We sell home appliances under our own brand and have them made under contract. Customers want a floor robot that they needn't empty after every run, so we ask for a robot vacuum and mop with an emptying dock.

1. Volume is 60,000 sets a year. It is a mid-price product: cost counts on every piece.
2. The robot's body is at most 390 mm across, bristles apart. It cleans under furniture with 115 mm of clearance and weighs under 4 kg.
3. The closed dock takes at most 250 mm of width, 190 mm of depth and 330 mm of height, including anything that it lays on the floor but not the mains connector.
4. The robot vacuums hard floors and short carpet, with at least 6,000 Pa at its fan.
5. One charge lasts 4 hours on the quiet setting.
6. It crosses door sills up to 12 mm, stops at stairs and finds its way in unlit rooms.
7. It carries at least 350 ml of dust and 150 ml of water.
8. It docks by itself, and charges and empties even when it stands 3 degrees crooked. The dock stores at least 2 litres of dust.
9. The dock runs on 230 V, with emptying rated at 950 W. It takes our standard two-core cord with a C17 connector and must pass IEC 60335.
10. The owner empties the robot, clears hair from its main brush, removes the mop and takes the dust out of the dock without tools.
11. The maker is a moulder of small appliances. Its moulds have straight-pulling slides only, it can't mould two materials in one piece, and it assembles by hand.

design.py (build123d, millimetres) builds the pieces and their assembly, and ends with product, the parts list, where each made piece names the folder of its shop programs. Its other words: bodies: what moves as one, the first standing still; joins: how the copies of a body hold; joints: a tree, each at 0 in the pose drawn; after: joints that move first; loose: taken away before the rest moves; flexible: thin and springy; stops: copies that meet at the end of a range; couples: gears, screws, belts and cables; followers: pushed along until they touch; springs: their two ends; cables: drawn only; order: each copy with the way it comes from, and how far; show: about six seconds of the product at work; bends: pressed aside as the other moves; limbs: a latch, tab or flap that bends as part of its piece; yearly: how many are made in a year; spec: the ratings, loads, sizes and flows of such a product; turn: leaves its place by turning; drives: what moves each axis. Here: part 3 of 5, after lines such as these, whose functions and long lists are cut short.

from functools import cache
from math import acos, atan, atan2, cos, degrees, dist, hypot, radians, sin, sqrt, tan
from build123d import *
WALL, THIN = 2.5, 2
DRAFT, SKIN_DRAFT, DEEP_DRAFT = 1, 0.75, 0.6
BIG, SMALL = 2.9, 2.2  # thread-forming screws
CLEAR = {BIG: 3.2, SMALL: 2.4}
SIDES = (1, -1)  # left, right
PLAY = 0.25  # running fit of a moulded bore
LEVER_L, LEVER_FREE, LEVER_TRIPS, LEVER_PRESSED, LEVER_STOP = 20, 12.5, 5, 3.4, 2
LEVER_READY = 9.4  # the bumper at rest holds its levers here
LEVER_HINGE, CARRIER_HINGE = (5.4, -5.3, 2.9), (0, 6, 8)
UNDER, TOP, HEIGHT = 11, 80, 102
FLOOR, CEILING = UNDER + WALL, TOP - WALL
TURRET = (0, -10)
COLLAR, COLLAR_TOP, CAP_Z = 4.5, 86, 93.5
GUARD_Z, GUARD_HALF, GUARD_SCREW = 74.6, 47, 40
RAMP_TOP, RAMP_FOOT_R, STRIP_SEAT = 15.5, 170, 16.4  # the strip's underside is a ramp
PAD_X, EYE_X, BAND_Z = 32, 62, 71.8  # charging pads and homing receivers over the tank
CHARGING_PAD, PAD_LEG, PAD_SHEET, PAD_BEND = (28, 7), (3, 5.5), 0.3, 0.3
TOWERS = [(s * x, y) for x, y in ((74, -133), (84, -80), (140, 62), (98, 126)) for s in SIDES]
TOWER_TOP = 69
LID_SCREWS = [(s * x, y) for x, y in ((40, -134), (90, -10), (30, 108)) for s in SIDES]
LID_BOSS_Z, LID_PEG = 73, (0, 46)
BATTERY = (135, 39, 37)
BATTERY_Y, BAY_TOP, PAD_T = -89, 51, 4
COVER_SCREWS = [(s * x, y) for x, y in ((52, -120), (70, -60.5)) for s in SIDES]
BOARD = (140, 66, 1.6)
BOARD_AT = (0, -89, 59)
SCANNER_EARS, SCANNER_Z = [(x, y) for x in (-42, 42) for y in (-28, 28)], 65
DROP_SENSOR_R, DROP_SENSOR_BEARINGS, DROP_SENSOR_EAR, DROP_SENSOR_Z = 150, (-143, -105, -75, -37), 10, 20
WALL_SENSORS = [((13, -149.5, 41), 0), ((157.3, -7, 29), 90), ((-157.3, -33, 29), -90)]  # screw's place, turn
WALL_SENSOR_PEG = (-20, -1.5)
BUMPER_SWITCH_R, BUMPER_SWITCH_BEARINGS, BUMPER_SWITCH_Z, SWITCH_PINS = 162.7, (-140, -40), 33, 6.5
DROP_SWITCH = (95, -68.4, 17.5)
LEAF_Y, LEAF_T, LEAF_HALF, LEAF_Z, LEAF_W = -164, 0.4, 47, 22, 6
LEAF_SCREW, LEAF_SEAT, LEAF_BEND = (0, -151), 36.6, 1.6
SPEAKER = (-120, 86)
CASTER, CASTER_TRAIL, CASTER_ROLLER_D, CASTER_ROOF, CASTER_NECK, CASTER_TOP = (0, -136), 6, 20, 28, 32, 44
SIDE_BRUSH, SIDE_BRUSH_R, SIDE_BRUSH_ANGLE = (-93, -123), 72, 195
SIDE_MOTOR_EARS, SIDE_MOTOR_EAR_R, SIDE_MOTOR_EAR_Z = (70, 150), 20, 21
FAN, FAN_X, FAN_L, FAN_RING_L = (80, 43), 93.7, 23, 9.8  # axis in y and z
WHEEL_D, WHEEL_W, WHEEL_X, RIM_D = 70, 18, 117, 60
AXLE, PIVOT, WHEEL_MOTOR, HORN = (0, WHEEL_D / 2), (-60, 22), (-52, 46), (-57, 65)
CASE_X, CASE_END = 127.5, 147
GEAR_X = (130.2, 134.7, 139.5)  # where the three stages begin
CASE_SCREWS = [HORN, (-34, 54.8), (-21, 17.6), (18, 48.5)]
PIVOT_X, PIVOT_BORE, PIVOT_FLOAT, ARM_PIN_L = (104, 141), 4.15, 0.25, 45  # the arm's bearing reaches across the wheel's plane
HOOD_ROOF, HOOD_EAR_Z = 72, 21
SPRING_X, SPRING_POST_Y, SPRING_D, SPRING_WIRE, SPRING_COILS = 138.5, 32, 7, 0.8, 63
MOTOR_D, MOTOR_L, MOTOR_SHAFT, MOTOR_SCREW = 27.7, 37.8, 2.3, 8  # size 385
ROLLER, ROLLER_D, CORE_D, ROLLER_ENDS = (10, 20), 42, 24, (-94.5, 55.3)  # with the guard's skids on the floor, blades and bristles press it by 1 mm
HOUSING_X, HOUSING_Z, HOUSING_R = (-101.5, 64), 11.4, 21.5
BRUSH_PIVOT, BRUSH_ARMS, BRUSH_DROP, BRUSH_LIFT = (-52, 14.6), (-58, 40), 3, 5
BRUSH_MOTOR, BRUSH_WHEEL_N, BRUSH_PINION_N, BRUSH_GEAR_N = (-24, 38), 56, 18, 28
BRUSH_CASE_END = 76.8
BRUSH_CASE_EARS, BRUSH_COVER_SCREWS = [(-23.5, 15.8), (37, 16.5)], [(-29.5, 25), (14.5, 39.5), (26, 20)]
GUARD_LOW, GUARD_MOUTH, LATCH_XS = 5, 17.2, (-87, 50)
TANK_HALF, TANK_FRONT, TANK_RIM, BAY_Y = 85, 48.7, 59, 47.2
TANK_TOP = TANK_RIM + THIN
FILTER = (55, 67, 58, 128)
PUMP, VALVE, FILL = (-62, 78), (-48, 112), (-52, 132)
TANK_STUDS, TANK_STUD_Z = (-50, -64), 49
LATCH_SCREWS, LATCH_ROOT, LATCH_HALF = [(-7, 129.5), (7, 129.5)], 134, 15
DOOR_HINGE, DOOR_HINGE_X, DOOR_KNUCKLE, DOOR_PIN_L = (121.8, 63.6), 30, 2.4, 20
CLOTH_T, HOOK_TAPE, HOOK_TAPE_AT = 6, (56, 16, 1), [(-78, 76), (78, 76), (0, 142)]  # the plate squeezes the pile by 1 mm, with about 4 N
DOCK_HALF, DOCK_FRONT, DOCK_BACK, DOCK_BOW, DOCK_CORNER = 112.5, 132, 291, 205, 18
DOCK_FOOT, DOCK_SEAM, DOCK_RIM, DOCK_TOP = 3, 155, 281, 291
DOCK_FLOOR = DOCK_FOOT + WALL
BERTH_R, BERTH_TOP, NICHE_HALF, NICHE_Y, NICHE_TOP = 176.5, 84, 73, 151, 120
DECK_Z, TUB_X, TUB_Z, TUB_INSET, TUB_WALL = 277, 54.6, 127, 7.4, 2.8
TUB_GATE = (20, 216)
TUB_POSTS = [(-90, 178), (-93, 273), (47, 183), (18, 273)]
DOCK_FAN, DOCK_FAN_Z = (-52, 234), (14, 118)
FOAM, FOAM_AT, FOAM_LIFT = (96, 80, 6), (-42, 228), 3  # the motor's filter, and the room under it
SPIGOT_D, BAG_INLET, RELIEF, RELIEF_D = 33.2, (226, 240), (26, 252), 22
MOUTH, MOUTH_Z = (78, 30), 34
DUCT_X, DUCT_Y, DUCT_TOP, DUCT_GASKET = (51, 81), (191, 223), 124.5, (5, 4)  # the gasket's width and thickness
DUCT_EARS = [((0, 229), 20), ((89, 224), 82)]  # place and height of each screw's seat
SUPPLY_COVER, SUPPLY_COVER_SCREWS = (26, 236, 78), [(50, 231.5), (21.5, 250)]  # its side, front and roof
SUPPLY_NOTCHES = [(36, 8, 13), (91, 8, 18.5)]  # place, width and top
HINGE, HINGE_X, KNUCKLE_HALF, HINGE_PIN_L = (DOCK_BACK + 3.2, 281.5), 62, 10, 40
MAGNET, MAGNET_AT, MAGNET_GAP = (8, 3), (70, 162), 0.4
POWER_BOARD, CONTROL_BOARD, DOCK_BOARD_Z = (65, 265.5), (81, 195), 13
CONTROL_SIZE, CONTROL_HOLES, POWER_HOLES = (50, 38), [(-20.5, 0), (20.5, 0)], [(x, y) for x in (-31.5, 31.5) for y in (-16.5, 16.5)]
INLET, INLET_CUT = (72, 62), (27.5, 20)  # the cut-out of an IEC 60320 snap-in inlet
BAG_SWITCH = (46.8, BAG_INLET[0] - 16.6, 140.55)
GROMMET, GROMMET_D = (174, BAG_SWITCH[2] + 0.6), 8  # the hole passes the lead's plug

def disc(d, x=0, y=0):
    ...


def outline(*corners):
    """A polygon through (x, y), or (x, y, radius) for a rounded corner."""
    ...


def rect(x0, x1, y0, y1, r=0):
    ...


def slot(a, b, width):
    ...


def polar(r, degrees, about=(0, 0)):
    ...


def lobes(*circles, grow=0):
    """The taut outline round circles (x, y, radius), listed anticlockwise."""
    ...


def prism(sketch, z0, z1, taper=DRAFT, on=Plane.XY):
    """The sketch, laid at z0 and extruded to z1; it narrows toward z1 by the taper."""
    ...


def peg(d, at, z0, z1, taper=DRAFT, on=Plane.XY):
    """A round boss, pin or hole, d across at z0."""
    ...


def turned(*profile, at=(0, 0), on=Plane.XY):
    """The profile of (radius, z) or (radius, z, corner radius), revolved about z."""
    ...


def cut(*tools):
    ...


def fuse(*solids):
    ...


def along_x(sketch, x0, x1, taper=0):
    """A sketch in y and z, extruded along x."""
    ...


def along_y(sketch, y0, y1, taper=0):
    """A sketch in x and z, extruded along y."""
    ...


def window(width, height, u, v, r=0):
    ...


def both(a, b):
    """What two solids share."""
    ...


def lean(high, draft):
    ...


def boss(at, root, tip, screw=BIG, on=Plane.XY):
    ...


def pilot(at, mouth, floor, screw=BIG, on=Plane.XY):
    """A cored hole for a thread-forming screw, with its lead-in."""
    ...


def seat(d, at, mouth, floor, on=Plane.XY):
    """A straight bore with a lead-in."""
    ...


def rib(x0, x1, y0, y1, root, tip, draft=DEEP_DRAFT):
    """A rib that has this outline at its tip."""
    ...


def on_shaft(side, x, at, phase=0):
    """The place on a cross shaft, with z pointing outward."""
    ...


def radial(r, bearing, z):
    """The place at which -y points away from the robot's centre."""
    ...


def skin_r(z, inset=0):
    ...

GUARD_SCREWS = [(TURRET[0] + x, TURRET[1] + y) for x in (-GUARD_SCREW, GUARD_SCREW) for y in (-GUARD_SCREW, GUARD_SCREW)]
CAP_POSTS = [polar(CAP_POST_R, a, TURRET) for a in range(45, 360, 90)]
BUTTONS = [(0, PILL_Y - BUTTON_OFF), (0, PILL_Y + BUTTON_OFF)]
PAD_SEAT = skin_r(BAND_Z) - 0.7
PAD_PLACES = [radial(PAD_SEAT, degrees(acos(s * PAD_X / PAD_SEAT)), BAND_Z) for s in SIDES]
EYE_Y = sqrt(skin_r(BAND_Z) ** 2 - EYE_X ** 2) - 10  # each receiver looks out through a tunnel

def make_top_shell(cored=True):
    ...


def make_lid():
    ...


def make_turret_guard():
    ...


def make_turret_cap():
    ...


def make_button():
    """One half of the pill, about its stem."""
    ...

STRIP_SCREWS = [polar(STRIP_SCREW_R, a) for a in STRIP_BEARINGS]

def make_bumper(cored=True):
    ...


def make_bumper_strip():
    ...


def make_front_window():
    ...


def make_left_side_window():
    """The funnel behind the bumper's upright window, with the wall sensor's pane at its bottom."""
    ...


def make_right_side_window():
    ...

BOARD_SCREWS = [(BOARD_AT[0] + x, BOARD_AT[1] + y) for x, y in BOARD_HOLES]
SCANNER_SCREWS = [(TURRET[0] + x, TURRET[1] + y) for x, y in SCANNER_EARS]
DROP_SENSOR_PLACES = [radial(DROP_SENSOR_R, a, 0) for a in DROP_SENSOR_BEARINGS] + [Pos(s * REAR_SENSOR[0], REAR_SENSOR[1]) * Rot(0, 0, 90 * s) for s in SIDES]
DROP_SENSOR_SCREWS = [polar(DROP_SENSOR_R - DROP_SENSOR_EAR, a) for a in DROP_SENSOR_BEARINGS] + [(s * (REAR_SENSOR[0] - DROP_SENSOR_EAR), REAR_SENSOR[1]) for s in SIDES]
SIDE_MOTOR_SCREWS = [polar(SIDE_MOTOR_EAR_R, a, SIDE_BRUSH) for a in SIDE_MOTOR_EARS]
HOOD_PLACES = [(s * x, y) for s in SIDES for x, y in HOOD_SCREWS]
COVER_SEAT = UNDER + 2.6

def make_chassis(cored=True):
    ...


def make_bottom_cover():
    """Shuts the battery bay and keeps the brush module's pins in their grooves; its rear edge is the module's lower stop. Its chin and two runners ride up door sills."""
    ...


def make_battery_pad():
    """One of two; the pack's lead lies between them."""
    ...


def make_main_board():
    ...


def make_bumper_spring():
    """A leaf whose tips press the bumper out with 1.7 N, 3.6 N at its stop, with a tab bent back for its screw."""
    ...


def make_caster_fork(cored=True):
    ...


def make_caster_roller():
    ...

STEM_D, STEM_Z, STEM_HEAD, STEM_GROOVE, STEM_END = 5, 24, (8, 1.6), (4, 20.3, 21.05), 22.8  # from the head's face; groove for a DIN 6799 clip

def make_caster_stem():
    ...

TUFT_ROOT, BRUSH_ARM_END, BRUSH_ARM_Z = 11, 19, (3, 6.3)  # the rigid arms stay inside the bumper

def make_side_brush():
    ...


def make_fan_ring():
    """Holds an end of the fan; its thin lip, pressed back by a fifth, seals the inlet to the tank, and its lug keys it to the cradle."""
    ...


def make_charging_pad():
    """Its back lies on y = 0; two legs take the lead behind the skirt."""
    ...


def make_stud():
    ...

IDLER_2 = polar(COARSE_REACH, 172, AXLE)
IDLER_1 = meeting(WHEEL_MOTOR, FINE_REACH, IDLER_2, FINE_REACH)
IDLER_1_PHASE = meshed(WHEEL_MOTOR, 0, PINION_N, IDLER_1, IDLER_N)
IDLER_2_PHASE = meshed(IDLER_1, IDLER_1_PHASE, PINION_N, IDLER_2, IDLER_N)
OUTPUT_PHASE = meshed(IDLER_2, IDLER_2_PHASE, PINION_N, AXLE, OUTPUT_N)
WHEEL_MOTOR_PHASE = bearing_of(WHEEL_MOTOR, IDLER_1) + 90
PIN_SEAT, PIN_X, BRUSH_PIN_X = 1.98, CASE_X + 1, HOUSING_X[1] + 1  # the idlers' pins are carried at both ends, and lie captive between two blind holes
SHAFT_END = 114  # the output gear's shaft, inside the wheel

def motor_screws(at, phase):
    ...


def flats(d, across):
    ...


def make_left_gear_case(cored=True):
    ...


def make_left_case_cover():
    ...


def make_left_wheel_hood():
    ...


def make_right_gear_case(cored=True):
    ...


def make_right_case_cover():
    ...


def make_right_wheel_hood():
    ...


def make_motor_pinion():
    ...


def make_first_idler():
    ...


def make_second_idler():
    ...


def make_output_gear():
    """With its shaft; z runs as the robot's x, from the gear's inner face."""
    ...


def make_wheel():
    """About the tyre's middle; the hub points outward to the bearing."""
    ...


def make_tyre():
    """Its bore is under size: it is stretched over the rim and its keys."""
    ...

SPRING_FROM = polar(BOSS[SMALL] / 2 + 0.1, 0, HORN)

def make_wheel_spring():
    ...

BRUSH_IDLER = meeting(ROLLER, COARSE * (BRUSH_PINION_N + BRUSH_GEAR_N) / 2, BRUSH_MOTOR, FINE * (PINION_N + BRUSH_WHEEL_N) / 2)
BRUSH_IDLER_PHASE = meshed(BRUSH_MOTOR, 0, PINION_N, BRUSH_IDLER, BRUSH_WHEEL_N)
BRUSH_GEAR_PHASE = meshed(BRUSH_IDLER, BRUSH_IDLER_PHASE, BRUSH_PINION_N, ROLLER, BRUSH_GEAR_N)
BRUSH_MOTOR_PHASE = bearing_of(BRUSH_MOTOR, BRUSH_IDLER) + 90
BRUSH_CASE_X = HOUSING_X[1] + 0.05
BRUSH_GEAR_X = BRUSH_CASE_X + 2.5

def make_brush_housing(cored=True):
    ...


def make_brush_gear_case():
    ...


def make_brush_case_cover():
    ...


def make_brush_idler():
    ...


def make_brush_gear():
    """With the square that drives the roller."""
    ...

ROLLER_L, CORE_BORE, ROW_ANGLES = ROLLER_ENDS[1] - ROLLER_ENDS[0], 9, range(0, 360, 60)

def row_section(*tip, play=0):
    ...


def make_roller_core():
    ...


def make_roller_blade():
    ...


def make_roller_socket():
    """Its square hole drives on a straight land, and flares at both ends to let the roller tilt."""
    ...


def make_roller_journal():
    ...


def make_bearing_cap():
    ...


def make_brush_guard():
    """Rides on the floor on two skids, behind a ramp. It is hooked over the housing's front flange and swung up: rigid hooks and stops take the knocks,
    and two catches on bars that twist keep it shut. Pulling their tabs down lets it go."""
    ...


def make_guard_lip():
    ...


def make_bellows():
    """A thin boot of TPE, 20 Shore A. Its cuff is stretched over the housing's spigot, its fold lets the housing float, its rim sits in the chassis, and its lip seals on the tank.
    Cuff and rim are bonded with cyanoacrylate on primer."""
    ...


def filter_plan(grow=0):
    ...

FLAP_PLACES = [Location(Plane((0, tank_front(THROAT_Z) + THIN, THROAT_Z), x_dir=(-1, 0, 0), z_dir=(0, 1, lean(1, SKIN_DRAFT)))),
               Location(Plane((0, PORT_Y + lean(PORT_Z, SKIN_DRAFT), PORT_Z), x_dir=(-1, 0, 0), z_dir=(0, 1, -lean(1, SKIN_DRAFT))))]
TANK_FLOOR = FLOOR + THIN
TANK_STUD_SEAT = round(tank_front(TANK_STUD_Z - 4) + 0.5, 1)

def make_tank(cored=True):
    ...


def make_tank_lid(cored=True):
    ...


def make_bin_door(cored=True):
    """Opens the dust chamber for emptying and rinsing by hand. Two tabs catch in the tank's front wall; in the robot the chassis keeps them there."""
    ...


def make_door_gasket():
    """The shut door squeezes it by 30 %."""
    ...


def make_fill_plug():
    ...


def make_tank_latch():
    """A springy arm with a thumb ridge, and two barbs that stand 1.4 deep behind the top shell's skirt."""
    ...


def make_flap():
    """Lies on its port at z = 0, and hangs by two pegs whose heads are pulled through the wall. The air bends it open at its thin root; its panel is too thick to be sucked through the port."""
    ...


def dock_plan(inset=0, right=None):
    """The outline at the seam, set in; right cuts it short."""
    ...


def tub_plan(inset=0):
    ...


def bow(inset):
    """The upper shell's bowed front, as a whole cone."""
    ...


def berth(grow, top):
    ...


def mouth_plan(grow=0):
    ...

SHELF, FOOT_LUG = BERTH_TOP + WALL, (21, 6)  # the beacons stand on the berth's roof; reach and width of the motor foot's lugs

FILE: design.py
def hinge_knuckle(x0, x1, *profile):
    """A drafted lug on the hinge's axis; the profile is in y and z from that axis."""
    lug = along_x(outline(*((HINGE[0] + y, HINGE[1] + z) for y, z in profile)), min(x0, x1) - 1, max(x0, x1) + 1)
    return both(lug, prism(rect(x0, x1, DOCK_BACK - 20, DOCK_BACK + 20), DECK_Z, DOCK_TOP))


def hinge_cores(d):
    return {way: [along_x(disc(d, *HINGE), s * (HINGE_X - HINGE_PIN_L / 2 - 1), s * (DOCK_HALF + 5))] for way, s in (("+X", 1), ("-X", -1))}


def dock_lid_cores():
    return hinge_cores(2.97)

@cache
def make_dock_lid(cored=True):
    with BuildPart() as p:
        add(prism(dock_plan(1.3), DOCK_RIM, DOCK_TOP))
        fillet(p.edges().group_by(Axis.Z)[-1], 1.2)
        cut(prism(dock_plan(3.8), DOCK_RIM, DOCK_TOP - WALL))
        fuse(prism(tub_plan(-0.9), DOCK_RIM, DOCK_TOP - 1, -DRAFT).cut(prism(tub_plan(0.5), DOCK_RIM, DOCK_TOP)))  # presses the gasket
        fuse(*(rib(TUB_INSET - DOCK_HALF, TUB_X, y - 0.7, y + 0.7, DOCK_TOP - 1, DOCK_RIM + 1.6) for y in (180, 214, 248)))  # these bear the suction
        fuse(both(rib(-22, 22, DOCK_FRONT, DOCK_FRONT + 7, DOCK_TOP - 1, DOCK_RIM + 2.5), bow(1.5)))
        cut(prism(rect(-20, 20, 120, DOCK_FRONT + 4.8), DOCK_RIM, DOCK_RIM + 5.5))  # finger notch
        for s, k in ((s, k) for s in SIDES for k in SIDES):  # the tail stops the lid on the shell's back; two ribs lead that load into the lid
            ends = [s * HINGE_X + k * reach for reach in (KNUCKLE_HALF + 0.3, HINGE_PIN_L / 2)]
            fuse(hinge_knuckle(*ends, (-5.5, -0.5), (-4.1, -0.5), (-3.6, -2.2), (-1.7, -3.8), (5.4, -3.6), (1.8, 3.8), (-5.5, 3.8)))
            fuse(*(rib(x - 0.7, x + 0.7, DOCK_BACK - 105, DOCK_BACK - 3, DOCK_TOP - 1, DOCK_RIM + 1.4) for x in (ends[0] + k * 1.5, ends[1] - k * 1.5)))
        fuse(peg(MAGNET[0] + 3, MAGNET_AT, DOCK_RIM, DOCK_TOP - 1, -DEEP_DRAFT))
        cut(seat(MAGNET[0] + 0.1, MAGNET_AT, DOCK_RIM, DOCK_RIM + MAGNET[1]), peg(MAGNET[0] - 0.8, MAGNET_AT, DOCK_RIM, DOCK_TOP - WALL))
        if cored:
            cut(*sum(dock_lid_cores().values(), []))
    return p.part


DECK_TOP = DECK_Z + THIN
TUB_FLOOR = TUB_Z + TUB_WALL
FOAM_Z = TUB_FLOOR + FOAM_LIFT


def foam_plan(grow=0, at=FOAM_AT):
    return window(FOAM[0] + 2 * grow, FOAM[1] + 2 * grow, *at, 8 + grow)


def tub_cores():
    pins = hinge_cores(3 + PLAY)
    return {"+X": pins["+X"] + [along_x(disc(SPIGOT_D + 0.05, *BAG_INLET), TUB_X - 5, DOCK_HALF + 5), along_x(disc(GROMMET_D, *GROMMET), TUB_X - 6, DOCK_HALF + 5)], "-X": pins["-X"]}


@cache
def make_bag_tub(cored=True):
    """At the relief valve's 12 kPa its widest wall carries 10 MPa."""
    with BuildPart() as p:
        add(prism(tub_plan(), DECK_TOP, TUB_Z, DEEP_DRAFT))
        fuse(prism(dock_plan(3.9), DECK_Z, DECK_TOP, 0))
        low = DECK_Z - HINGE[1]
        fuse(*(hinge_knuckle(s * HINGE_X - KNUCKLE_HALF, s * HINGE_X + KNUCKLE_HALF, (-8.5, low), (3, low), (3, 2.2), (1.5, 3.6), (-1.5, 3.6), (-3.5, 1.5), (-3.7, -0.8), (-8.4, -0.8)) for s in SIDES))
        cut(prism(tub_plan(TUB_WALL), DECK_TOP, TUB_FLOOR, DEEP_DRAFT))
        fuse(*(rib(FOAM_AT[0] - 40, FOAM_AT[0] + 40, y - 0.7, y + 0.7, TUB_Z + 1, FOAM_Z) for y in range(DOCK_FAN[1] - 36, DOCK_FAN[1] + 25, 12)))  # carry the filter
        rim = FOAM_Z + FOAM[2] / 2  # a frame grips the filter's lower half all round, so the air has no way but through it
        fuse(prism(foam_plan(1), rim, TUB_Z + 1, -DEEP_DRAFT).cut(prism(foam_plan(-0.4), rim, TUB_Z, DEEP_DRAFT)))
        fuse(boss(BAG_SWITCH[:2], TUB_Z + 1, BAG_SWITCH[2], SMALL), rib(BAG_SWITCH[0] - 3, BAG_SWITCH[0] + 4.5, BAG_INLET[0] - 1, BAG_INLET[0] + 0.5, TUB_Z + 1, BAG_SWITCH[2]))
        fuse(rib(BAG_SWITCH[0] - 5, BAG_SWITCH[0] - 3.5, BAG_INLET[0] - 3, BAG_INLET[0] + 2, TUB_Z + 1, BAG_SWITCH[2] + 1.2))  # this and the wall clock the bag switch
        fuse(rib(BAG_SWITCH[0] - 2, BAG_SWITCH[0] + 4.5, BAG_INLET[0] + 12, BAG_INLET[0] + 14, TUB_Z + 1, COLLAR_Z[0]))  # the stop of the bag's collar
        fuse(turned((37.3, TUB_Z - 5.7), (39, TUB_Z - 5.7), (39.1, TUB_Z), (36, TUB_Z), at=DOCK_FAN))  # centres the motor's collar
        fuse(peg(5.4, TUB_GATE, TUB_Z, TUB_Z - 5.7))  # the sprue's stub
        magnet_top = DOCK_RIM - MAGNET_GAP
        fuse(peg(MAGNET[0] + 3, MAGNET_AT, DECK_Z, magnet_top), peg(MAGNET[0] + 3, MAGNET_AT, DECK_Z, DECK_Z - 1.2))
        cut(seat(MAGNET[0] + 0.1, MAGNET_AT, magnet_top, magnet_top - MAGNET[1]))
        cut(*(prism(window(2 * sqrt(28 ** 2 - y * y), 7, DOCK_FAN[0], DOCK_FAN[1] + y, 2), TUB_Z, TUB_FLOOR, 0) for y in (-18, -6, 6, 18)))
        cut(peg(RELIEF_D + 0.1, RELIEF, TUB_Z, TUB_FLOOR, 0), *(peg(CLEAR[BIG], at, TUB_Z, TUB_FLOOR, 0) for at in TUB_POSTS), pilot(BAG_SWITCH[:2], BAG_SWITCH[2], TUB_FLOOR + 0.5, SMALL))
        if cored:
            cut(*sum(tub_cores().values(), []))
    return p.part


HOLDER_X, COLLAR_HALF, COLLAR_Z = 48.8, 32, (150, 273)


@cache
def make_bag_holder():
    """The inlet's spigot, and the rails that the bag's collar slides down in."""
    y, low, high, lip = BAG_INLET[0], 185, 274, HOLDER_X - 2.3
    with BuildPart() as p:
        add(both(along_x(rect(y - COLLAR_HALF - 2.5, y + COLLAR_HALF + 2.5, low, high, 2), HOLDER_X, TUB_X), prism(tub_plan(TUB_WALL), DECK_TOP, TUB_FLOOR, DEEP_DRAFT)))
        fuse(along_x(disc(SPIGOT_D, *BAG_INLET), HOLDER_X, TUB_X - 0.8, DEEP_DRAFT))
        for s in SIDES:
            fuse(along_x(rect(y + s * (COLLAR_HALF + 0.3), y + s * (COLLAR_HALF + 2.4), low + 3, high - 3), HOLDER_X + 0.5, lip - 1.5, DRAFT))
            for z in (198, 228, 258):
                cut(along_x(rect(y + s * (COLLAR_HALF - 3.6), y + s * (COLLAR_HALF + 0.6), z - 7.5, z + 7.5), lip, TUB_X, -DRAFT))
                fuse(along_x(rect(y + s * (COLLAR_HALF - 3), y + s * (COLLAR_HALF + 1), z - 7, z + 7), lip, lip - 1.5))
        cut(along_x(disc(SPIGOT_D - 4, *BAG_INLET), HOLDER_X, TUB_X, DEEP_DRAFT))
    return p.part


GASKET_T = 3  # soft foam: the magnets, with 10 N, squeeze it by a third


@cache
def make_lid_gasket():
    with BuildPart() as p:
        add(prism(tub_plan(-2), 0, GASKET_T, 0))
        cut(prism(tub_plan(2.7), 0, GASKET_T, 0))
    return p.part


@cache
def make_motor_filter():
    with BuildPart() as p:
        add(prism(foam_plan(at=(0, 0)), 0, FOAM[2], 0))
    return p.part


DUCT_SEAM, SEAL_BACK, SEAL_LIP, SEAL_PRESS = DUCT_Y[0] + THIN, 183, 176.5, 1.1


def duct_plan(inset=0, top=DUCT_TOP):
    """In x and z: from behind the mouth, up at 45 degrees and on to the tub's floor."""
    low, high, right, (near, far) = MOUTH_Z - MOUTH[1] / 2 + inset, MOUTH_Z + MOUTH[1] / 2 - inset, inset - MOUTH[0] / 2, (DUCT_X[0] + inset, DUCT_X[1] - inset)
    under, over = MOUTH[0] / 2 - 0.4 * inset, MOUTH[0] / 2 - 18 + 0.4 * inset
    return outline((right, low, 4 - inset), (under, low, 8 - inset), (far, low + far - under, 30 - inset), (far, top), (near, top), (near, high + near - over, 8 + inset), (over, high, 8 + inset), (right, high, 4 - inset))


def duct_flange(y0, y1, z0, z1, draft):
    return along_y(rect(DUCT_X[0] - 3, DUCT_X[1] + 3, z0, z1), y0, y1, draft)


@cache
def make_suction_mouth():
    """The duct's rigid front, with the snout that carries the seal; it ends flush with the berth."""
    with BuildPart() as p:
        add(along_y(duct_plan() + mouth_plan(1.5), DUCT_Y[0], DUCT_SEAM))
        fuse(along_y(mouth_plan(), DUCT_Y[0], 170, DEEP_DRAFT), duct_flange(DUCT_SEAM, DUCT_Y[0] - 3, DUCT_TOP - THIN, DUCT_TOP, 0))
        fuse(*(along_y(window(1.6, MOUTH[1] + 2.4, x, MOUTH_Z), DUCT_Y[0], SEAL_BACK, DEEP_DRAFT) for x in (-30, -10, 10, 30)))  # the seal's shoulder
        lips = (duct_plan(THIN + 0.15) - duct_plan(THIN + 1.35)) & rect(MOUTH[0] / 2 + 3, DUCT_X[1], MOUTH_Z - 8, DUCT_TOP - 6)
        fuse(*(along_y(lip, DUCT_SEAM, DUCT_SEAM + 1.2) for lip in lips.faces()))  # locate the duct for welding
        cut(along_y(mouth_plan(-THIN), DUCT_SEAM, 170, DEEP_DRAFT), berth(0.5, BERTH_TOP))
    return p.part


@cache
def make_duct():
    """A channel, 26 x 28 inside, that is welded to the mouth's back. Its right end slopes clear of the motor, and turns the air."""
    def body(inset):
        slope = prism(outline((-60, DUCT_SEAM - 19 - 1.4 * inset), (0, DUCT_SEAM + 41 - 1.4 * inset), (-60, 260)), 0, TUB_Z, 0)
        return along_y(duct_plan(inset, DUCT_TOP + inset), DUCT_SEAM, DUCT_Y[1] - inset, DEEP_DRAFT).cut(slope)
    with BuildPart() as p:
        fuse(body(0), duct_flange(DUCT_SEAM, DUCT_Y[1] + 3, DUCT_TOP - 2.4, DUCT_TOP, DEEP_DRAFT))
        for ((x, y), z), (root, start) in zip(DUCT_EARS, ((-5, DUCT_Y[1] - 1), (DUCT_X[1] - 1, DUCT_SEAM))):
            fuse(along_y(rect(root, x + 5, z + 0.06, z + WALL - 0.06), y + 4, start, -DEEP_DRAFT))
            cut(prism(slot((x, y), (x, y + 8), CLEAR[BIG]), z - 1, z + WALL + 1, 0))
        cut(body(THIN))
    return p.part


@cache
def make_mouth_seal():
    """Its cuff is stretched over the snout. Its flared lip lies on the tank's round back whatever the heading, and the docked robot presses it back by a fifth."""
    def sleeve(grow, cuff):
        return along_y(mouth_plan(cuff), SEAL_LIP, SEAL_BACK).fuse(along_y(mouth_plan(grow), SEAL_LIP, 165, -22)).solid()
    with BuildPart() as p:
        add(sleeve(1, 1))
        cut(sleeve(0.1, -0.3), peg(2 * (skin_r(TANK_RIM) - SEAL_PRESS), (0, 0), TANK_RIM, 0, SKIN_DRAFT))
    return p.part


@cache
def make_duct_gasket():
    """The tub and the riser squeeze it by a third as they are screwed down."""
    (x0, x1), (y0, y1), (wide, thick) = DUCT_X, DUCT_Y, DUCT_GASKET
    with BuildPart() as p:
        add(prism(rect(x0 + THIN - wide, x1 - THIN + wide, y0 + THIN - wide, y1 - THIN + wide, 2), 0, thick, 0))
        cut(prism(rect(x0 + THIN, x1 - THIN, y0 + THIN, y1 - THIN, 1), 0, thick, 0))
    return p.part


@cache
def make_riser():
    """A channel on the tub's wall, from the duct up to the bag's inlet."""
    def plan(inset, low):
        (y, z), r = BAG_INLET, SPIGOT_D / 2 + THIN - inset
        with BuildSketch() as s:
            add(outline((DUCT_Y[0] + inset, low), (DUCT_Y[1] - inset, low), (DUCT_Y[1] - inset, TUB_Z + 12), (y + r, z - 20), (y + r, z + r, r - 0.5), (y - r, z + r, r - 0.5), (y - r, z - 20), (DUCT_Y[0] + inset, TUB_Z + 12)))
        return s.sketch
    wall, out = TUB_X - THIN, DUCT_X[1]
    with BuildPart() as p:
        add(along_x(plan(0, TUB_Z + 1), wall, out, DEEP_DRAFT))
        fuse(along_x(plan(-THIN, TUB_Z + 1), wall, TUB_X + 1.5), along_x(rect(DUCT_Y[0] - 3, DUCT_Y[1] + 3, TUB_Z, TUB_Z + 2.4), wall, out + 3, DEEP_DRAFT))
        cut(along_x(plan(THIN, TUB_Z - 2), wall, out - THIN, DEEP_DRAFT), prism(tub_plan(), DECK_TOP, TUB_Z - 2, DEEP_DRAFT))
    return p.part


@cache
def make_supply_cover():
    """With the base's corner it boxes in the supply and the inlet's tabs, out of the motor's exhaust. The leads leave low down, at the front."""
    side, front, roof = SUPPLY_COVER
    with BuildPart() as p:
        add(prism(rect(side, 150, front, 320, 4), DOCK_FLOOR, roof + THIN, DEEP_DRAFT))
        fuse(*(peg(10.4, at, DOCK_FLOOR, DOCK_BOARD_Z + THIN) for at in SUPPLY_COVER_SCREWS))
        cut(prism(rect(side + THIN, 150, front + THIN, 320, 2), DOCK_FLOOR, roof, DEEP_DRAFT))
        add(prism(dock_plan(WALL + 0.3), DOCK_SEAM, DOCK_FLOOR, DEEP_DRAFT), mode=Mode.INTERSECT)
        cut(*(peg(6.5, at, DOCK_FLOOR, DOCK_BOARD_Z) for at in SUPPLY_COVER_SCREWS), *(peg(CLEAR[BIG], at, DOCK_FLOOR, DOCK_BOARD_Z + THIN, 0) for at in SUPPLY_COVER_SCREWS))
        cut(*(prism(window(wide, 8, x, front + 1), DOCK_FLOOR, top) for x, wide, top in SUPPLY_NOTCHES))
    return p.part


@cache
def make_fan_collar():
    """Holds the top of the dock's fan and seals it to the tub."""
    high = TUB_Z - DOCK_FAN_Z[1]
    with BuildPart() as p:
        add(turned((46, -8), (50, -8), (49.8, 3, 2), (37, 3), (35.3, high + 0.9), (33.7, high + 0.9), (32, 0), (46, 0, 3)))
    return p.part


@cache
def make_fan_foot():
    """Two flats and two lugs lead the motor's starting torque into the base."""
    high = DOCK_FAN_Z[0] - DOCK_FLOOR
    with BuildPart() as p:
        add(turned((11, 0), (16.9, 0), (17.1, high + 7), (0, high + 7), (0, high), (8, high), (8, high - 4), (11, high - 4)))
        fuse(*(prism(rect(s * 15, s * FOOT_LUG[0], -FOOT_LUG[1] / 2, FOOT_LUG[1] / 2), 0, high + 7, -DRAFT) for s in SIDES))
        cut(prism(flats(23.4, 19.4), high, high + 7, 0))
    return p.part


@cache
def make_control_board():
    with BuildPart() as p:
        add(prism(window(*CONTROL_SIZE, 0, 0, 2), 0, BOARD[2], 0))
        cut(*(peg(3.2, at, 0, BOARD[2], 0) for at in CONTROL_HOLES))
    return p.part


# Bought parts, by their outsides
def plain(*solids, less=()):
    with BuildPart() as p:
        fuse(*solids)
        if less:
            cut(*less)
    return p.part


def rod(d, z0, z1, at=(0, 0)):
    return peg(d, at, z0, z1, 0)


def block(x0, x1, y0, y1, z0, z1, r=0):
    return prism(rect(x0, x1, y0, y1, r), z0, z1, 0)


@cache
def make_tapping_screw(d, length):
    head, high = 1.9 * d, 0.83 * d
    return plain(turned((0, -length), (0.1 * d, -length), (d / 2, 0.8 * d - length), (d / 2, 0), (head / 2, 0), (head / 2, 0.55 * high), (0.33 * head, high), (0, high)))


@cache
def make_sunk_screw(d, length):
    return plain(turned((0, -length), (0.1, -length), (d / 2, 1.2 * d - length), (d / 2, -d / 2), (d, 0), (0, 0)))


@cache
def make_magnet():
    return plain(rod(MAGNET[0], 0, MAGNET[1]))


@cache
def make_grommet():
    """About the middle of its wall; it is slit to go round the two leads, which fill its bore."""
    half = TUB_WALL / 2
    return plain(rod(GROMMET_D + 0.6, -half, half), rod(GROMMET_D + 4, half, half + 1.5), rod(GROMMET_D + 1.4, -half, -half - 1), less=[rod(2.2, -3, 3)])


@cache
def make_relief_valve():
    """Its flange lies on z = 0."""
    return plain(rod(RELIEF_D, -20, 0), rod(RELIEF_D + 5, 0, THIN), less=[rod(RELIEF_D - 4, -20, -12), rod(RELIEF_D - 4, -8, THIN)])


@cache
def make_pan_screw(d, length):
    return plain(turned((0, -length), (d / 2 - 0.3, -length), (d / 2, 0.3 - length), (d / 2, 0), (d, 0), (d, 0.36 * d), (0.58 * d, 0.8 * d), (0, 0.8 * d)))


@cache
def make_dowel(d, length):
    c = d / 10
    return plain(turned((0, 0), (d / 2 - c, 0), (d / 2, c), (d / 2, length - c), (d / 2 - c, length), (0, length)))


@cache
def make_inner_ring():
    return plain(rod(10.6, 0, 5), less=[rod(8, 0, 5)])


@cache
def make_outer_ring():
    return plain(rod(16, 0, 5), less=[rod(10.7, 0, 5), rod(13.4, 0, 0.3), rod(13.4, 4.7, 5)])


@cache
def make_clip():
    return plain(rod(9, 0, 0.7), less=[rod(4, 0, 0.7), block(0, 5, -1.68, 1.68, 0, 0.7)])


@cache
def make_foot():
    return plain(turned((0, -3), (4.2, -3), (5, 0), (0, 0)))


@cache
def make_motor(encoder):
    tail = [rod(26, -MOTOR_L - 1.2, -MOTOR_L), block(-2, 2, 8.5, 11.5, -MOTOR_L - 4, -MOTOR_L)] if encoder else \
        [rod(10, -MOTOR_L - 2.5, -MOTOR_L), *(block(s * 9, s * 9.4, -1.4, 1.4, -MOTOR_L - 5, -MOTOR_L) for s in SIDES)]
    can = turned((0, -MOTOR_L), (MOTOR_D / 2 - 0.5, -MOTOR_L), (MOTOR_D / 2 - 0.5, 5.5 - MOTOR_L), (MOTOR_D / 2, 5.5 - MOTOR_L), (MOTOR_D / 2, 0, 0.9), (5, 0), (5, 2), (0, 2))
    return plain(can, *tail, less=[rod(MOTOR_SHAFT + 0.04, -MOTOR_L - (5 if encoder else 0), 2), *(rod(2.5, -6, 0, (s * MOTOR_SCREW, 0)) for s in SIDES)])


@cache
def make_motor_shaft(encoder):
    """The wheel motors carry the encoder's magnet disc on their tails."""
    return plain(rod(MOTOR_SHAFT, 0.1 - MOTOR_L, 12), *([rod(MOTOR_SHAFT, -MOTOR_L - 2, 0), rod(15, -MOTOR_L - 4.2, -MOTOR_L - 1.5)] if encoder else []))


@cache
def make_side_motor():
    ear = SIDE_MOTOR_EAR_Z - FLOOR
    holes = [polar(SIDE_MOTOR_EAR_R, a) for a in SIDE_MOTOR_EARS]
    return plain(rod(29, 0, 15), rod(24.4, 15, 34), rod(6, 34, 36), rod(9, -WALL, 0), *(prism(slot((0, 0), at, 8), ear, ear + THIN, 0) for at in holes),
                 less=[rod(6.05, -WALL, 8), *(rod(CLEAR[BIG], 0, 15, at) for at in holes)])


@cache
def make_side_motor_shaft():
    return plain(rod(6, -WALL - 0.4, 7.95), block(-2.47, 2.47, -2.47, 2.47, 7 - FLOOR, -WALL - 0.4, 0.8), less=[rod(2, 7 - FLOOR, -1)])


@cache
def make_tuft():
    """Bristles in a soft sleeve, as the floor bends them: free, their ends hang 5 mm lower."""
    low = BRUSH_ARM_Z[0]
    stations = [(TUFT_ROOT, 1.3, low, low + 2), (BRUSH_ARM_END + 0.5, 1.3, low, low + 2), (32, 1.5, low - 1, low + 1), (56, 3.2, 0, 1.6), (SIDE_BRUSH_R, 4.5, 0, 1.3)]
    return plain(Solid.make_loft([Wire.make_polygon([(x, -w, a), (x, w, a), (x, w, b), (x, -w, b)]) for x, w, a, b in stations], ruled=True))


@cache
def make_hook_tape():
    return plain(prism(window(*HOOK_TAPE[:2], 0, 0), 0, HOOK_TAPE[2], 0))


@cache
def make_bristle_row():
    return plain(prism(outline(*row_section((ROLLER_D / 2 - 0.05, -1.5))), 0, ROLLER_L, 0),
                 less=[block(CORE_D / 2 + 0.5, ROLLER_D, -3, 3, z, z + 1.6) for z in range(6, int(ROLLER_L) - 3, 8)])


@cache
def make_blower():
    """Inlet at z = 0, with a bar that keeps fingers out; outlet toward -x."""
    return plain(rod(56, 0, FAN_L), rod(26, -4, FAN_L + 4), block(-29, 0, 8, 28, 0, FAN_L - 6),
                 less=[rod(22.5, -4, 2).cut(block(-12, 12, -0.75, 0.75, -4, -2)), rod(52, 1.5, FAN_L - 7.5), block(-30, 0, 9.5, 26, 1.5, FAN_L - 7.5), rod(20.1, 2, FAN_L + 2)])


def impeller(d, z0, z1, eye, vanes):
    blade = outline(polar(eye / 2, 0), polar(d / 2, 38), polar(d / 2, 41), polar(eye / 2, 7))
    return [rod(d, z0, z0 + (1 if z1 > z0 else -1)), *(prism(blade, z0, z1, 0).moved(Rot(0, 0, 360 * k / vanes)) for k in range(vanes))]


@cache
def make_blower_rotor():
    return plain(*impeller(45, FAN_L - 8.5, 2.5, 21, 9), rod(20, FAN_L - 9, FAN_L + 1.95))


@cache
def make_scanner():
    """About its axis, at the robot's heights."""
    return plain(rod(70, 60, 74.5), rod(26, 60, 68.5, (-50, 0)), prism(lobes((0, 0, 30), (-50, 0, 9)), 68.5, 71, 0), *(prism(slot((0, 0), at, 10), SCANNER_Z, SCANNER_Z + THIN, 0) for at in SCANNER_EARS),
                 less=[rod(25.05, 66, 75), rod(58.5, 71.5, 75), *(rod(CLEAR[BIG], 60, 70, at) for at in SCANNER_EARS)])


@cache
def make_scanner_head():
    return plain(turned((0, 66.02), (12.5, 66.02), (12.5, 72), (28, 72), (28, 75), (30, 75), (30, 97, 2), (0, 97)),
                 less=[along_y(disc(d, x, 90), -24, -32) for d, x in ((5, -11), (7, 10))])


@cache
def make_battery():
    return plain(along_x(window(BATTERY[1], BATTERY[2], 0, BATTERY[2] / 2, 9), -BATTERY[0] / 2, BATTERY[0] / 2))


@cache
def make_drop_sensor():
    ear = DROP_SENSOR_Z
    return plain(block(-9, 9, -4.5, 4.5, UNDER + 0.2, ear + 5, 1.2), prism(slot((0, 0), (0, DROP_SENSOR_EAR), 6), ear, ear + 1.5, 0),
                 less=[rod(CLEAR[SMALL], ear, ear + 2, (0, DROP_SENSOR_EAR)), *(block(s * 0.7, s * 7.8, -3.3, 3.3, UNDER, UNDER + 3) for s in SIDES)])


@cache
def make_wall_sensor():
    """About its screw; it looks along -y."""
    return plain(block(-22, -4, -6, 3, 0, 12, 1), prism(slot((-8, 0), (0, 0), 5.6), 0, 1.5, 0), less=[rod(CLEAR[SMALL], 0, 2), rod(2.2, 0, 2.5, WALL_SENSOR_PEG), *(along_y(disc(5, x, 6), -6, -4) for x in (-17, -9))])


def switch_lever(slope):
    """About its hinge; it reaches along +x."""
    return block(0, LEVER_L, 0, 0.25, -1.6, 1.6).moved(Rot(0, 0, slope))


@cache
def make_bumper_switch():
    """Lies on z = 0 with its two holes on x; the lever is at -y."""
    return plain(block(-6.4, 6.4, -5, 1.5, 0, 5.8), block(4.9, 5.9, LEVER_HINGE[1], -5, 1.3, 4.5), *(block(x - 0.6, x + 0.6, 1.5, 5, 2.65, 3.15) for x in (-5.08, 0, 5.08)), less=[rod(2, 0, 5.8, (s * SWITCH_PINS / 2, 0)) for s in SIDES])


@cache
def make_bumper_switch_lever():
    return plain(switch_lever(LEVER_READY).moved(Pos(*LEVER_HINGE) * Rot(0, 0, 180)))


@cache
def make_lead_switch():
    """The same switch upright on a small board, about its screw."""
    return plain(block(-3.3, 3.3, -4, 20, 0, 1.2, 1), block(-2.9, 2.9, 5, 17.8, 1.2, 7.7), block(-1.6, 1.6, 5.5, 6.5, 7.7, CARRIER_HINGE[2]), less=[rod(CLEAR[SMALL], 0, 2)])


@cache
def make_lead_switch_lever(slope):
    return plain(switch_lever(slope).moved(Location(Plane(CARRIER_HINGE, x_dir=(0, 1, 0), z_dir=(1, 0, 0)))))


@cache
def make_tact_switch():
    return plain(block(-3, 3, -3, 3, 0, 3.5), less=[rod(3.55, 2, 3.5), rod(4.5, 2, 3)])


@cache
def make_tact_plunger():
    return plain(rod(3.5, 3, 5), rod(4.4, 2.25, 3))


@cache
def make_speaker():
    return plain(turned((0, -5), (6.75, -5), (6.75, -3.2), (11, -3.2), (14, -0.9), (14, 0), (12, 0), (5, -1.8), (0, -1.8)))


@cache
def make_receiver():
    return plain(turned((0, -1.5), (3, -1.5), (3, 0), (2.5, 0), (2.5, 3.2, 1.2), (0, 3.2)))


@cache
def make_spring_contact():
    """At its working height, pressed in by 1.5; its tip is at z = 0."""
    return plain(turned((0, -13), (0.75, -13), (0.75, -10), (2.5, -10), (2.5, -0.7), (1.5, -0.7), (1.5, 0, 0.5), (0, 0)))


@cache
def make_filter():
    """A bead round its soft frame seals in the tank, a collar in the tank's lid; a web between two pockets is its grip."""
    x0, x1, y0, y1 = FILTER
    x, y = (x0 + x1) / 2, (y0 + y1) / 2
    pleats = [prism(outline((face, at - 2.2), (face + s * 9, at), (face, at + 2.2)), TANK_FLOOR + 4, TANK_RIM - 3, 0)
              for face, s, start in ((x0, 1, y0 + 7), (x1, -1, y0 + 10)) for at in range(start, y1 - 6, 6)]
    return plain(prism(filter_plan(), TANK_FLOOR, TANK_TOP, 0), prism(filter_plan(0.8), TANK_RIM, TANK_TOP - 0.4, 0), prism(window(2, y1 - y0 + 1.6, x, y), TANK_RIM, TANK_FLOOR - 0.3, DEEP_DRAFT),
                 less=[*pleats, *(block(x0 + 1.5, x1 - 1.5, y + s, y + 13 * s, TANK_RIM - 2, TANK_TOP) for s in SIDES)])


@cache
def make_pump():
    return plain(block(-7, 7, -14, 14, 0, 14, 2), rod(3, 14, 18, (0, 9)))


@cache
def make_valve():
    return plain(rod(6, -3, 8), rod(3, 8, 12), less=[rod(1.5, -3, 12)])


@cache
def make_led_board():
    return plain(block(-9, 9, -3.4, 3.4, 0, 2))


@cache
def make_beacon():
    """Stands on z = 0 and shines along -y."""
    return plain(block(-5, 5, 0, 7, 0, 11, 1), less=[along_y(disc(5, 0, 7), 0, 2)])


@cache
def make_power_board():
    """Board, mains terminals, relay, transformer, two capacitors, output socket."""
    return plain(block(-35, 35, -20, 20, 0, 1.6, 2), block(-28, -16, -18, 6, 1.6, 14), block(-14, 5, 2, 17, 1.6, 17), block(0, 20, -17, 0, 1.6, 25),
                 rod(12, 1.6, 22, (14, 10)), rod(10, 1.6, 22, (-8, -9)), block(21, 28, -19, -8, 1.6, 8), less=[rod(CLEAR[BIG], 0, 2, at) for at in POWER_HOLES])


@cache
def make_inlet():
    """IEC 60320 C18; its flange lies on z = 0, and two barbed tongues catch behind the wall."""
    x, y = INLET_CUT[0] / 2 - 0.05, INLET_CUT[1] / 2 - 0.05
    barbs = [along_y(outline((s * 13, -WALL - 0.3), (s * (x + 0.45), -WALL - 0.3), (s * (x - 0.05), -7), (s * 13, -7)), -3, 3) for s in SIDES]
    slits = [block(s * 12, s * 15, -4, 4, -14, -1).cut(block(-15, 15, -3, 3, -15, -1.6)) for s in SIDES]
    return plain(block(-15.5, 15.5, -12, 12, 0, 3, 2), block(-x, x, -y, y, -16, 0), *barbs, *(block(s * 6.6, s * 7.4, -3.15, 3.15, -24, -16) for s in SIDES),
                 less=[block(-12.4, 12.4, -8.3, 8.3, -14, 3, 2).cut(*(block(s * 6, s * 8, -2, 2, -15, -2) for s in SIDES)), *slits])


@cache
def make_vacuum_motor():
    high = DOCK_FAN_Z[1] - DOCK_FAN_Z[0]
    shell = turned((0, 0), (12, 0), (12, 9), (33, 9, 4), (33, high - 36), (47, high - 36), (47, high, 4), (0, high))
    room = turned((0, 2), (4.03, 2), (4.03, 14), (19, 14), (19, high - 34), (45, high - 34), (45, high - 2, 3), (17, high - 2), (17, high), (0, high))
    return plain(shell, less=[room, *(block(s * 10, s * 13, -12, 12, 0, 9) for s in SIDES), *(block(15, 36, -9, 9, high - 56, high - 40).moved(Rot(0, 0, a)) for a in range(0, 360, 90))])


@cache
def make_vacuum_rotor():
    high = DOCK_FAN_Z[1] - DOCK_FAN_Z[0]
    return plain(rod(8, 2.02, high - 12), rod(22, 15, 28), rod(34, 28, 60), *impeller(82, high - 14, high - 4, 34, 9))


@cache
def make_dust_bag():
    """A rubber bead round the collar's hole seals on the holder, and keeps the collar down by its friction."""
    low, high, x = FOAM_Z + FOAM[2], 272, HOLDER_X - 4.2
    def sack(inset):
        side = outline((-120, low + inset), (24, low + inset), (x - inset, COLLAR_Z[0] + 14), (x - inset, high - inset), (-120, high - inset))
        return both(prism(tub_plan(5.6 + inset), low, high, 0), along_y(side, 100, 300))
    return plain(sack(0), along_x(disc(42, *BAG_INLET), x - 0.5, HOLDER_X - 1), along_x(rect(BAG_INLET[0] - COLLAR_HALF, BAG_INLET[0] + COLLAR_HALF, *COLLAR_Z, 4), HOLDER_X - 2.3, HOLDER_X - 0.25),
                 along_x(disc(35, *BAG_INLET), HOLDER_X - 1, HOLDER_X + 0.35), less=[sack(1), along_x(disc(31, *BAG_INLET), x - 2, HOLDER_X + 1)])


# Places
UP, DOWN, FORWARD, BACK, LEFT, RIGHT = (0, 0, 1), (0, 0, -1), (0, -1, 0), (0, 1, 0), (1, 0, 0), (-1, 0, 0)
SET, FLIP = Rot(0, 0, -90), Rot(180, 0, 0)
BOARD_TOP, DOCK_BOARD_TOP = BOARD_AT[2] + BOARD[2], DOCK_BOARD_Z + BOARD[2]
ROLLER_PHASE = BRUSH_GEAR_PHASE + 360 / BRUSH_GEAR_N * round(-BRUSH_GEAR_PHASE * BRUSH_GEAR_N / 360)  # between two rows' strokes on the floor
ROLLER_PLACE = on_shaft(1, ROLLER_ENDS[0], ROLLER, ROLLER_PHASE)
SIDE_BRUSH_PLACE = Pos(*SIDE_BRUSH) * Rot(0, 0, SIDE_BRUSH_ANGLE)
BUMPER_SWITCHES = [radial(BUMPER_SWITCH_R, a, BUMPER_SWITCH_Z) * turn for a, turn in zip(BUMPER_SWITCH_BEARINGS, (Pos(0, 0, 5.8) * Rot(0, 180, 0), Pos()))]
DROP_SWITCHES = [Pos(s * DROP_SWITCH[0], *DROP_SWITCH[1:]) for s in SIDES]
WALL_SENSOR_PLACES = [Pos(*at) * Rot(0, 0, turn) for at, turn in WALL_SENSORS]
GROMMET_X = TUB_X - TUB_WALL / 2 - lean(DECK_TOP - GROMMET[1], DEEP_DRAFT)
INLET_Y = DOCK_BACK - lean(DOCK_SEAM - INLET[1] - 12, DEEP_DRAFT)
PAD_Y = sqrt((PAD_SEAT + PAD_SHEET) ** 2 - PAD_X ** 2) + 0.2  # where the rim of a dock contact's tip meets its pad


def rearward(x, y, z):
    return Location(Plane((x, y, z), x_dir=RIGHT, z_dir=BACK))


if __name__ == "__main__":
    big_short, big_long = make_tapping_screw(BIG, 8), make_tapping_screw(BIG, 9.5)
    small, sunk = make_tapping_screw(SMALL, 6.5), make_sunk_screw(SMALL, 8)
    motor_screw = make_pan_screw(2.5, 5)
    assembly = Compound(children=[
        SET * make_chassis(),  # Chassis-1
        SET * make_top_shell(),  # Top shell-1
        SET * make_lid(),  # Lid-1
        SET * make_turret_guard(),  # Turret guard-1
        SET * make_turret_cap(),  # Turret cap-1
        *[SET * Pos(*at) * Rot(0, 0, turn) * make_button() for at, turn in zip(BUTTONS, (0, 180))],  # Button
        *[SET * Pos(*at, LID_BOSS_Z - THIN) * FLIP * big_short for at in LID_SCREWS],  # Lid screw
        *[SET * Pos(*at, GUARD_Z + THIN) * big_short for at in GUARD_SCREWS],  # Guard screw
        *[SET * Pos(*at, COLLAR_TOP - THIN) * FLIP * small for at in CAP_POSTS],  # Cap screw
        *[SET * Pos(*at, TOWER_TOP - WALL) * FLIP * big_long for at in TOWERS],  # Shell screw
        *[SET * place * make_charging_pad() for place in PAD_PLACES],  # Charging pad
        *[SET * rearward(s * EYE_X, EYE_Y, BAND_Z) * make_receiver() for s in SIDES],  # Homing receiver
        SET * make_bumper(),  # Bumper-1
        SET * make_bumper_strip(),  # Bumper strip-1
        SET * make_front_window(),  # Front window-1
        SET * make_left_side_window(),  # Left side window-1
        SET * make_right_side_window(),  # Right side window-1
        *[SET * Pos(*at, STRIP_SEAT - THIN) * FLIP * small for at in STRIP_SCREWS],  # Strip screw
        SET * make_bumper_spring(),  # Bumper spring-1
        SET * Pos(*LEAF_SCREW, LEAF_SEAT + LEAF_T) * small,  # Spring screw-1
        *[SET * place * make_bumper_switch() for place in BUMPER_SWITCHES],  # Bumper switch
        *[SET * place * make_bumper_switch_lever() for place in BUMPER_SWITCHES],  # Bumper switch lever
        *[SET * place * make_drop_sensor() for place in DROP_SENSOR_PLACES],  # Cliff sensor

        *[SET * Pos(*at, DROP_SENSOR_Z + 1.5) * small for at in DROP_SENSOR_SCREWS],  # Cliff sensor screw
        *[SET * place * make_wall_sensor() for place in WALL_SENSOR_PLACES],  # Wall sensor
        *[SET * place * Pos(0, 0, 1.5) * small for place in WALL_SENSOR_PLACES],  # Wall sensor screw
        *[SET * place * make_lead_switch() for place in DROP_SWITCHES],  # Wheel switch
        *[SET * place * make_lead_switch_lever(LEVER_FREE) for place in DROP_SWITCHES],  # Wheel switch lever
        *[SET * place * Pos(0, 0, 1.2) * small for place in DROP_SWITCHES],  # Wheel switch screw
        SET * Pos(*SPEAKER, FLOOR + 1) * FLIP * make_speaker(),  # Loudspeaker-1
        SET * Pos(*BOARD_AT) * make_main_board(),  # Main board-1
        *[SET * Pos(*at, BOARD_TOP) * big_short for at in BOARD_SCREWS],  # Board screw
        *[SET * Pos(*at, BOARD_TOP) * make_tact_switch() for at in BUTTONS],  # Push switch
        *[SET * Pos(*at, BOARD_TOP) * make_tact_plunger() for at in BUTTONS],  # Push switch plunger
        SET * Pos(0, BATTERY_Y, UNDER) * make_battery(),  # Battery-1
        *[SET * Pos(-10, BATTERY_Y + 8 * s, BAY_TOP - PAD_T) * make_battery_pad() for s in SIDES],  # Battery pad
        SET * make_bottom_cover(),  # Bottom cover-1
        *[SET * Pos(*at, COVER_SEAT - 1.8) * FLIP * big_short for at in COVER_SCREWS],  # Cover screw
        SET * Pos(*TURRET) * make_scanner(),  # Rangefinder-1
        SET * Pos(*TURRET) * make_scanner_head(),  # Rangefinder head-1
        *[SET * Pos(*at, SCANNER_Z + THIN) * big_short for at in SCANNER_SCREWS],  # Rangefinder screw
        SET * on_shaft(1, FAN_X, FAN, 180) * make_blower(),  # Blower-1
        SET * on_shaft(1, FAN_X, FAN, 180) * make_blower_rotor(),  # Blower rotor-1
        *[SET * place * make_fan_ring() for place in (on_shaft(-1, -FAN_X, FAN, -90), on_shaft(1, FAN_X + FAN_L, FAN, -90))],  # Blower ring
        SET * Pos(*CASTER) * make_caster_fork(),  # Caster fork-1
        SET * Pos(*CASTER) * on_shaft(1, 0, (CASTER_TRAIL, CASTER_ROLLER_D / 2)) * make_caster_roller(),  # Caster roller-1
        SET * Pos(*CASTER) * on_shaft(1, -10, (CASTER_TRAIL, CASTER_ROLLER_D / 2)) * make_dowel(3, 20),  # Caster pin-1
        SET * Pos(*CASTER, STEM_Z) * make_caster_stem(),  # Caster stem-1
        SET * Pos(*CASTER, STEM_Z + STEM_GROOVE[1]) * make_clip(),  # Caster clip-1
        SET * Pos(*SIDE_BRUSH, FLOOR) * make_side_motor(),  # Side brush motor-1
        SET * SIDE_BRUSH_PLACE * Pos(0, 0, FLOOR) * make_side_motor_shaft(),  # Side brush shaft-1
        *[SET * Pos(*at, SIDE_MOTOR_EAR_Z + THIN) * big_long for at in SIDE_MOTOR_SCREWS],  # Side motor screw
        SET * SIDE_BRUSH_PLACE * make_side_brush(),  # Side brush-1
        *[SET * SIDE_BRUSH_PLACE * Rot(0, 0, a) * make_tuft() for a in (0, 120, 240)],  # Tuft
        SET * Pos(*SIDE_BRUSH, BRUSH_ARM_Z[0] + 2) * FLIP * make_pan_screw(2, 6),  # Side brush screw-1
        SET * make_left_gear_case(),  # Left gear case-1
        SET * make_right_gear_case(),  # Right gear case-1
        SET * make_left_case_cover(),  # Left case cover-1
        SET * make_right_case_cover(),  # Right case cover-1
        SET * make_left_wheel_hood(),  # Left wheel hood-1
        SET * make_right_wheel_hood(),  # Right wheel hood-1
        *[SET * Pos(*at, HOOD_EAR_Z + THIN) * big_long for at in HOOD_PLACES],  # Hood screw
        *[SET * on_shaft(s, CASE_END + THIN, at) * small for s in SIDES for at in CASE_SCREWS],  # Case screw
        *[SET * on_shaft(s, CASE_X, WHEEL_MOTOR, WHEEL_MOTOR_PHASE) * make_motor(True) for s in SIDES],  # Wheel motor
        *[SET * on_shaft(s, CASE_X, WHEEL_MOTOR) * make_motor_shaft(True) for s in SIDES],  # Wheel motor shaft
        *[SET * on_shaft(s, CASE_X + THIN, at) * motor_screw for s in SIDES for at in motor_screws(WHEEL_MOTOR, WHEEL_MOTOR_PHASE)],  # Wheel motor screw
        *[SET * place * make_motor_pinion() for place in (*(on_shaft(s, GEAR_X[0] - 0.2, WHEEL_MOTOR) for s in SIDES), on_shaft(1, BRUSH_CASE_END - 6.8, BRUSH_MOTOR))],  # Motor pinion
        *[SET * on_shaft(s, GEAR_X[0], IDLER_1, IDLER_1_PHASE) * make_first_idler() for s in SIDES],  # First idler
        *[SET * on_shaft(s, GEAR_X[1], IDLER_2, IDLER_2_PHASE) * make_second_idler() for s in SIDES],  # Second idler
        *[SET * on_shaft(s, PIN_X, at) * make_dowel(2, 20) for s in SIDES for at in (IDLER_1, IDLER_2)],  # Idler pin
        *[SET * on_shaft(s, GEAR_X[2], AXLE, OUTPUT_PHASE) * make_output_gear() for s in SIDES],  # Output gear
        *[SET * place * make_outer_ring() for place in (*(on_shaft(s, CASE_X, AXLE) for s in SIDES), on_shaft(1, BRUSH_CASE_X - 3, ROLLER))],  # Outer ring
        *[SET * place * make_inner_ring() for place in (*(on_shaft(s, CASE_X, AXLE) for s in SIDES), on_shaft(1, BRUSH_CASE_X - 3, ROLLER))],  # Inner ring
        *[SET * on_shaft(s, WHEEL_X, AXLE, OUTPUT_PHASE) * make_wheel() for s in SIDES],  # Wheel
        *[SET * on_shaft(s, WHEEL_X, AXLE, OUTPUT_PHASE) * make_tyre() for s in SIDES],  # Tyre
        *[SET * on_shaft(s, SHAFT_END - THIN, AXLE) * FLIP * big_long for s in SIDES],  # Wheel screw
        *[SET * on_shaft(s, (sum(PIVOT_X) - ARM_PIN_L) / 2, PIVOT) * make_dowel(4, ARM_PIN_L) for s in SIDES],  # Arm pin
        *[SET * rearward(s * SPRING_X, *SPRING_FROM) * make_wheel_spring() for s in SIDES],  # Wheel spring
        SET * make_brush_housing(),  # Brush housing-1
        *[SET * on_shaft(1, x - 8, BRUSH_PIVOT) * make_dowel(3, 16) for x in BRUSH_ARMS],  # Housing pin
        SET * make_brush_gear_case(),  # Brush gear case-1
        SET * make_brush_case_cover(),  # Brush case cover-1
        *[SET * on_shaft(1, BRUSH_CASE_X + THIN, at) * big_long for at in BRUSH_CASE_EARS],  # Brush case screw
        *[SET * on_shaft(1, BRUSH_CASE_END + THIN, at) * small for at in BRUSH_COVER_SCREWS],  # Brush cover screw
        SET * on_shaft(1, BRUSH_CASE_X, BRUSH_MOTOR, BRUSH_MOTOR_PHASE) * make_motor(False),  # Brush motor-1
        SET * on_shaft(1, BRUSH_CASE_X, BRUSH_MOTOR) * make_motor_shaft(False),  # Brush motor shaft-1
        *[SET * on_shaft(1, BRUSH_CASE_X + THIN, at) * motor_screw for at in motor_screws(BRUSH_MOTOR, BRUSH_MOTOR_PHASE)],  # Brush motor screw
        SET * on_shaft(-1, 0.5 - BRUSH_CASE_END, BRUSH_IDLER, BRUSH_IDLER_PHASE) * make_brush_idler(),  # Brush idler-1
        SET * on_shaft(1, BRUSH_PIN_X, BRUSH_IDLER) * make_dowel(2, 14),  # Brush idler pin-1
        SET * on_shaft(1, BRUSH_GEAR_X, ROLLER, ROLLER_PHASE) * make_brush_gear(),  # Brush gear-1
        SET * ROLLER_PLACE * make_roller_core(),  # Roller core-1
        *[SET * ROLLER_PLACE * Rot(0, 0, a) * make_roller_blade() for a in ROW_ANGLES[::2]],  # Roller blade
        *[SET * ROLLER_PLACE * Rot(0, 0, a) * make_bristle_row() for a in ROW_ANGLES[1::2]],  # Bristle row
        SET * ROLLER_PLACE * Pos(0, 0, ROLLER_L) * make_roller_socket(),  # Roller socket-1
        SET * ROLLER_PLACE * FLIP * make_roller_journal(),  # Roller journal-1
        SET * on_shaft(-1, -HOUSING_X[0] - 4.1, ROLLER) * make_bearing_cap(),  # Bearing cap-1
        SET * make_brush_guard(),  # Brush guard-1
        SET * on_shaft(1, ROLLER_ENDS[0], (ROLLER[0] + GUARD_MOUTH, GUARD_LOW)) * make_guard_lip(),  # Guard lip-1
        SET * make_bellows(),  # Bellows-1
        *[SET * rearward(x, TANK_STUD_SEAT - 1.4, TANK_STUD_Z) * make_spring_contact() for x in TANK_STUDS],  # Tank contact
        SET * make_tank(),  # Tank-1
        SET * make_tank_lid(),  # Tank lid-1
        SET * Pos(*FILL, TANK_TOP) * make_fill_plug(),  # Fill plug-1
        SET * make_tank_latch(),  # Tank latch-1
        *[SET * Pos(*at, TANK_TOP + THIN - 0.1) * sunk for at in LATCH_SCREWS],  # Latch screw
        SET * make_bin_door(),  # Bin door-1
        SET * Pos(0, 0, TANK_TOP) * make_door_gasket(),  # Door gasket-1
        *[SET * on_shaft(s, DOOR_HINGE_X - DOOR_PIN_L / 2, DOOR_HINGE) * make_dowel(2, DOOR_PIN_L) for s in SIDES],  # Door pin
        *[SET * place * make_flap() for place in FLAP_PLACES],  # Flap
        *[SET * rearward(x, TANK_STUD_SEAT, TANK_STUD_Z) * FLIP * make_stud() for x in TANK_STUDS],  # Tank stud
        SET * make_filter(),  # Filter-1
        SET * Pos(*PUMP, TANK_FLOOR) * make_pump(),  # Water pump-1
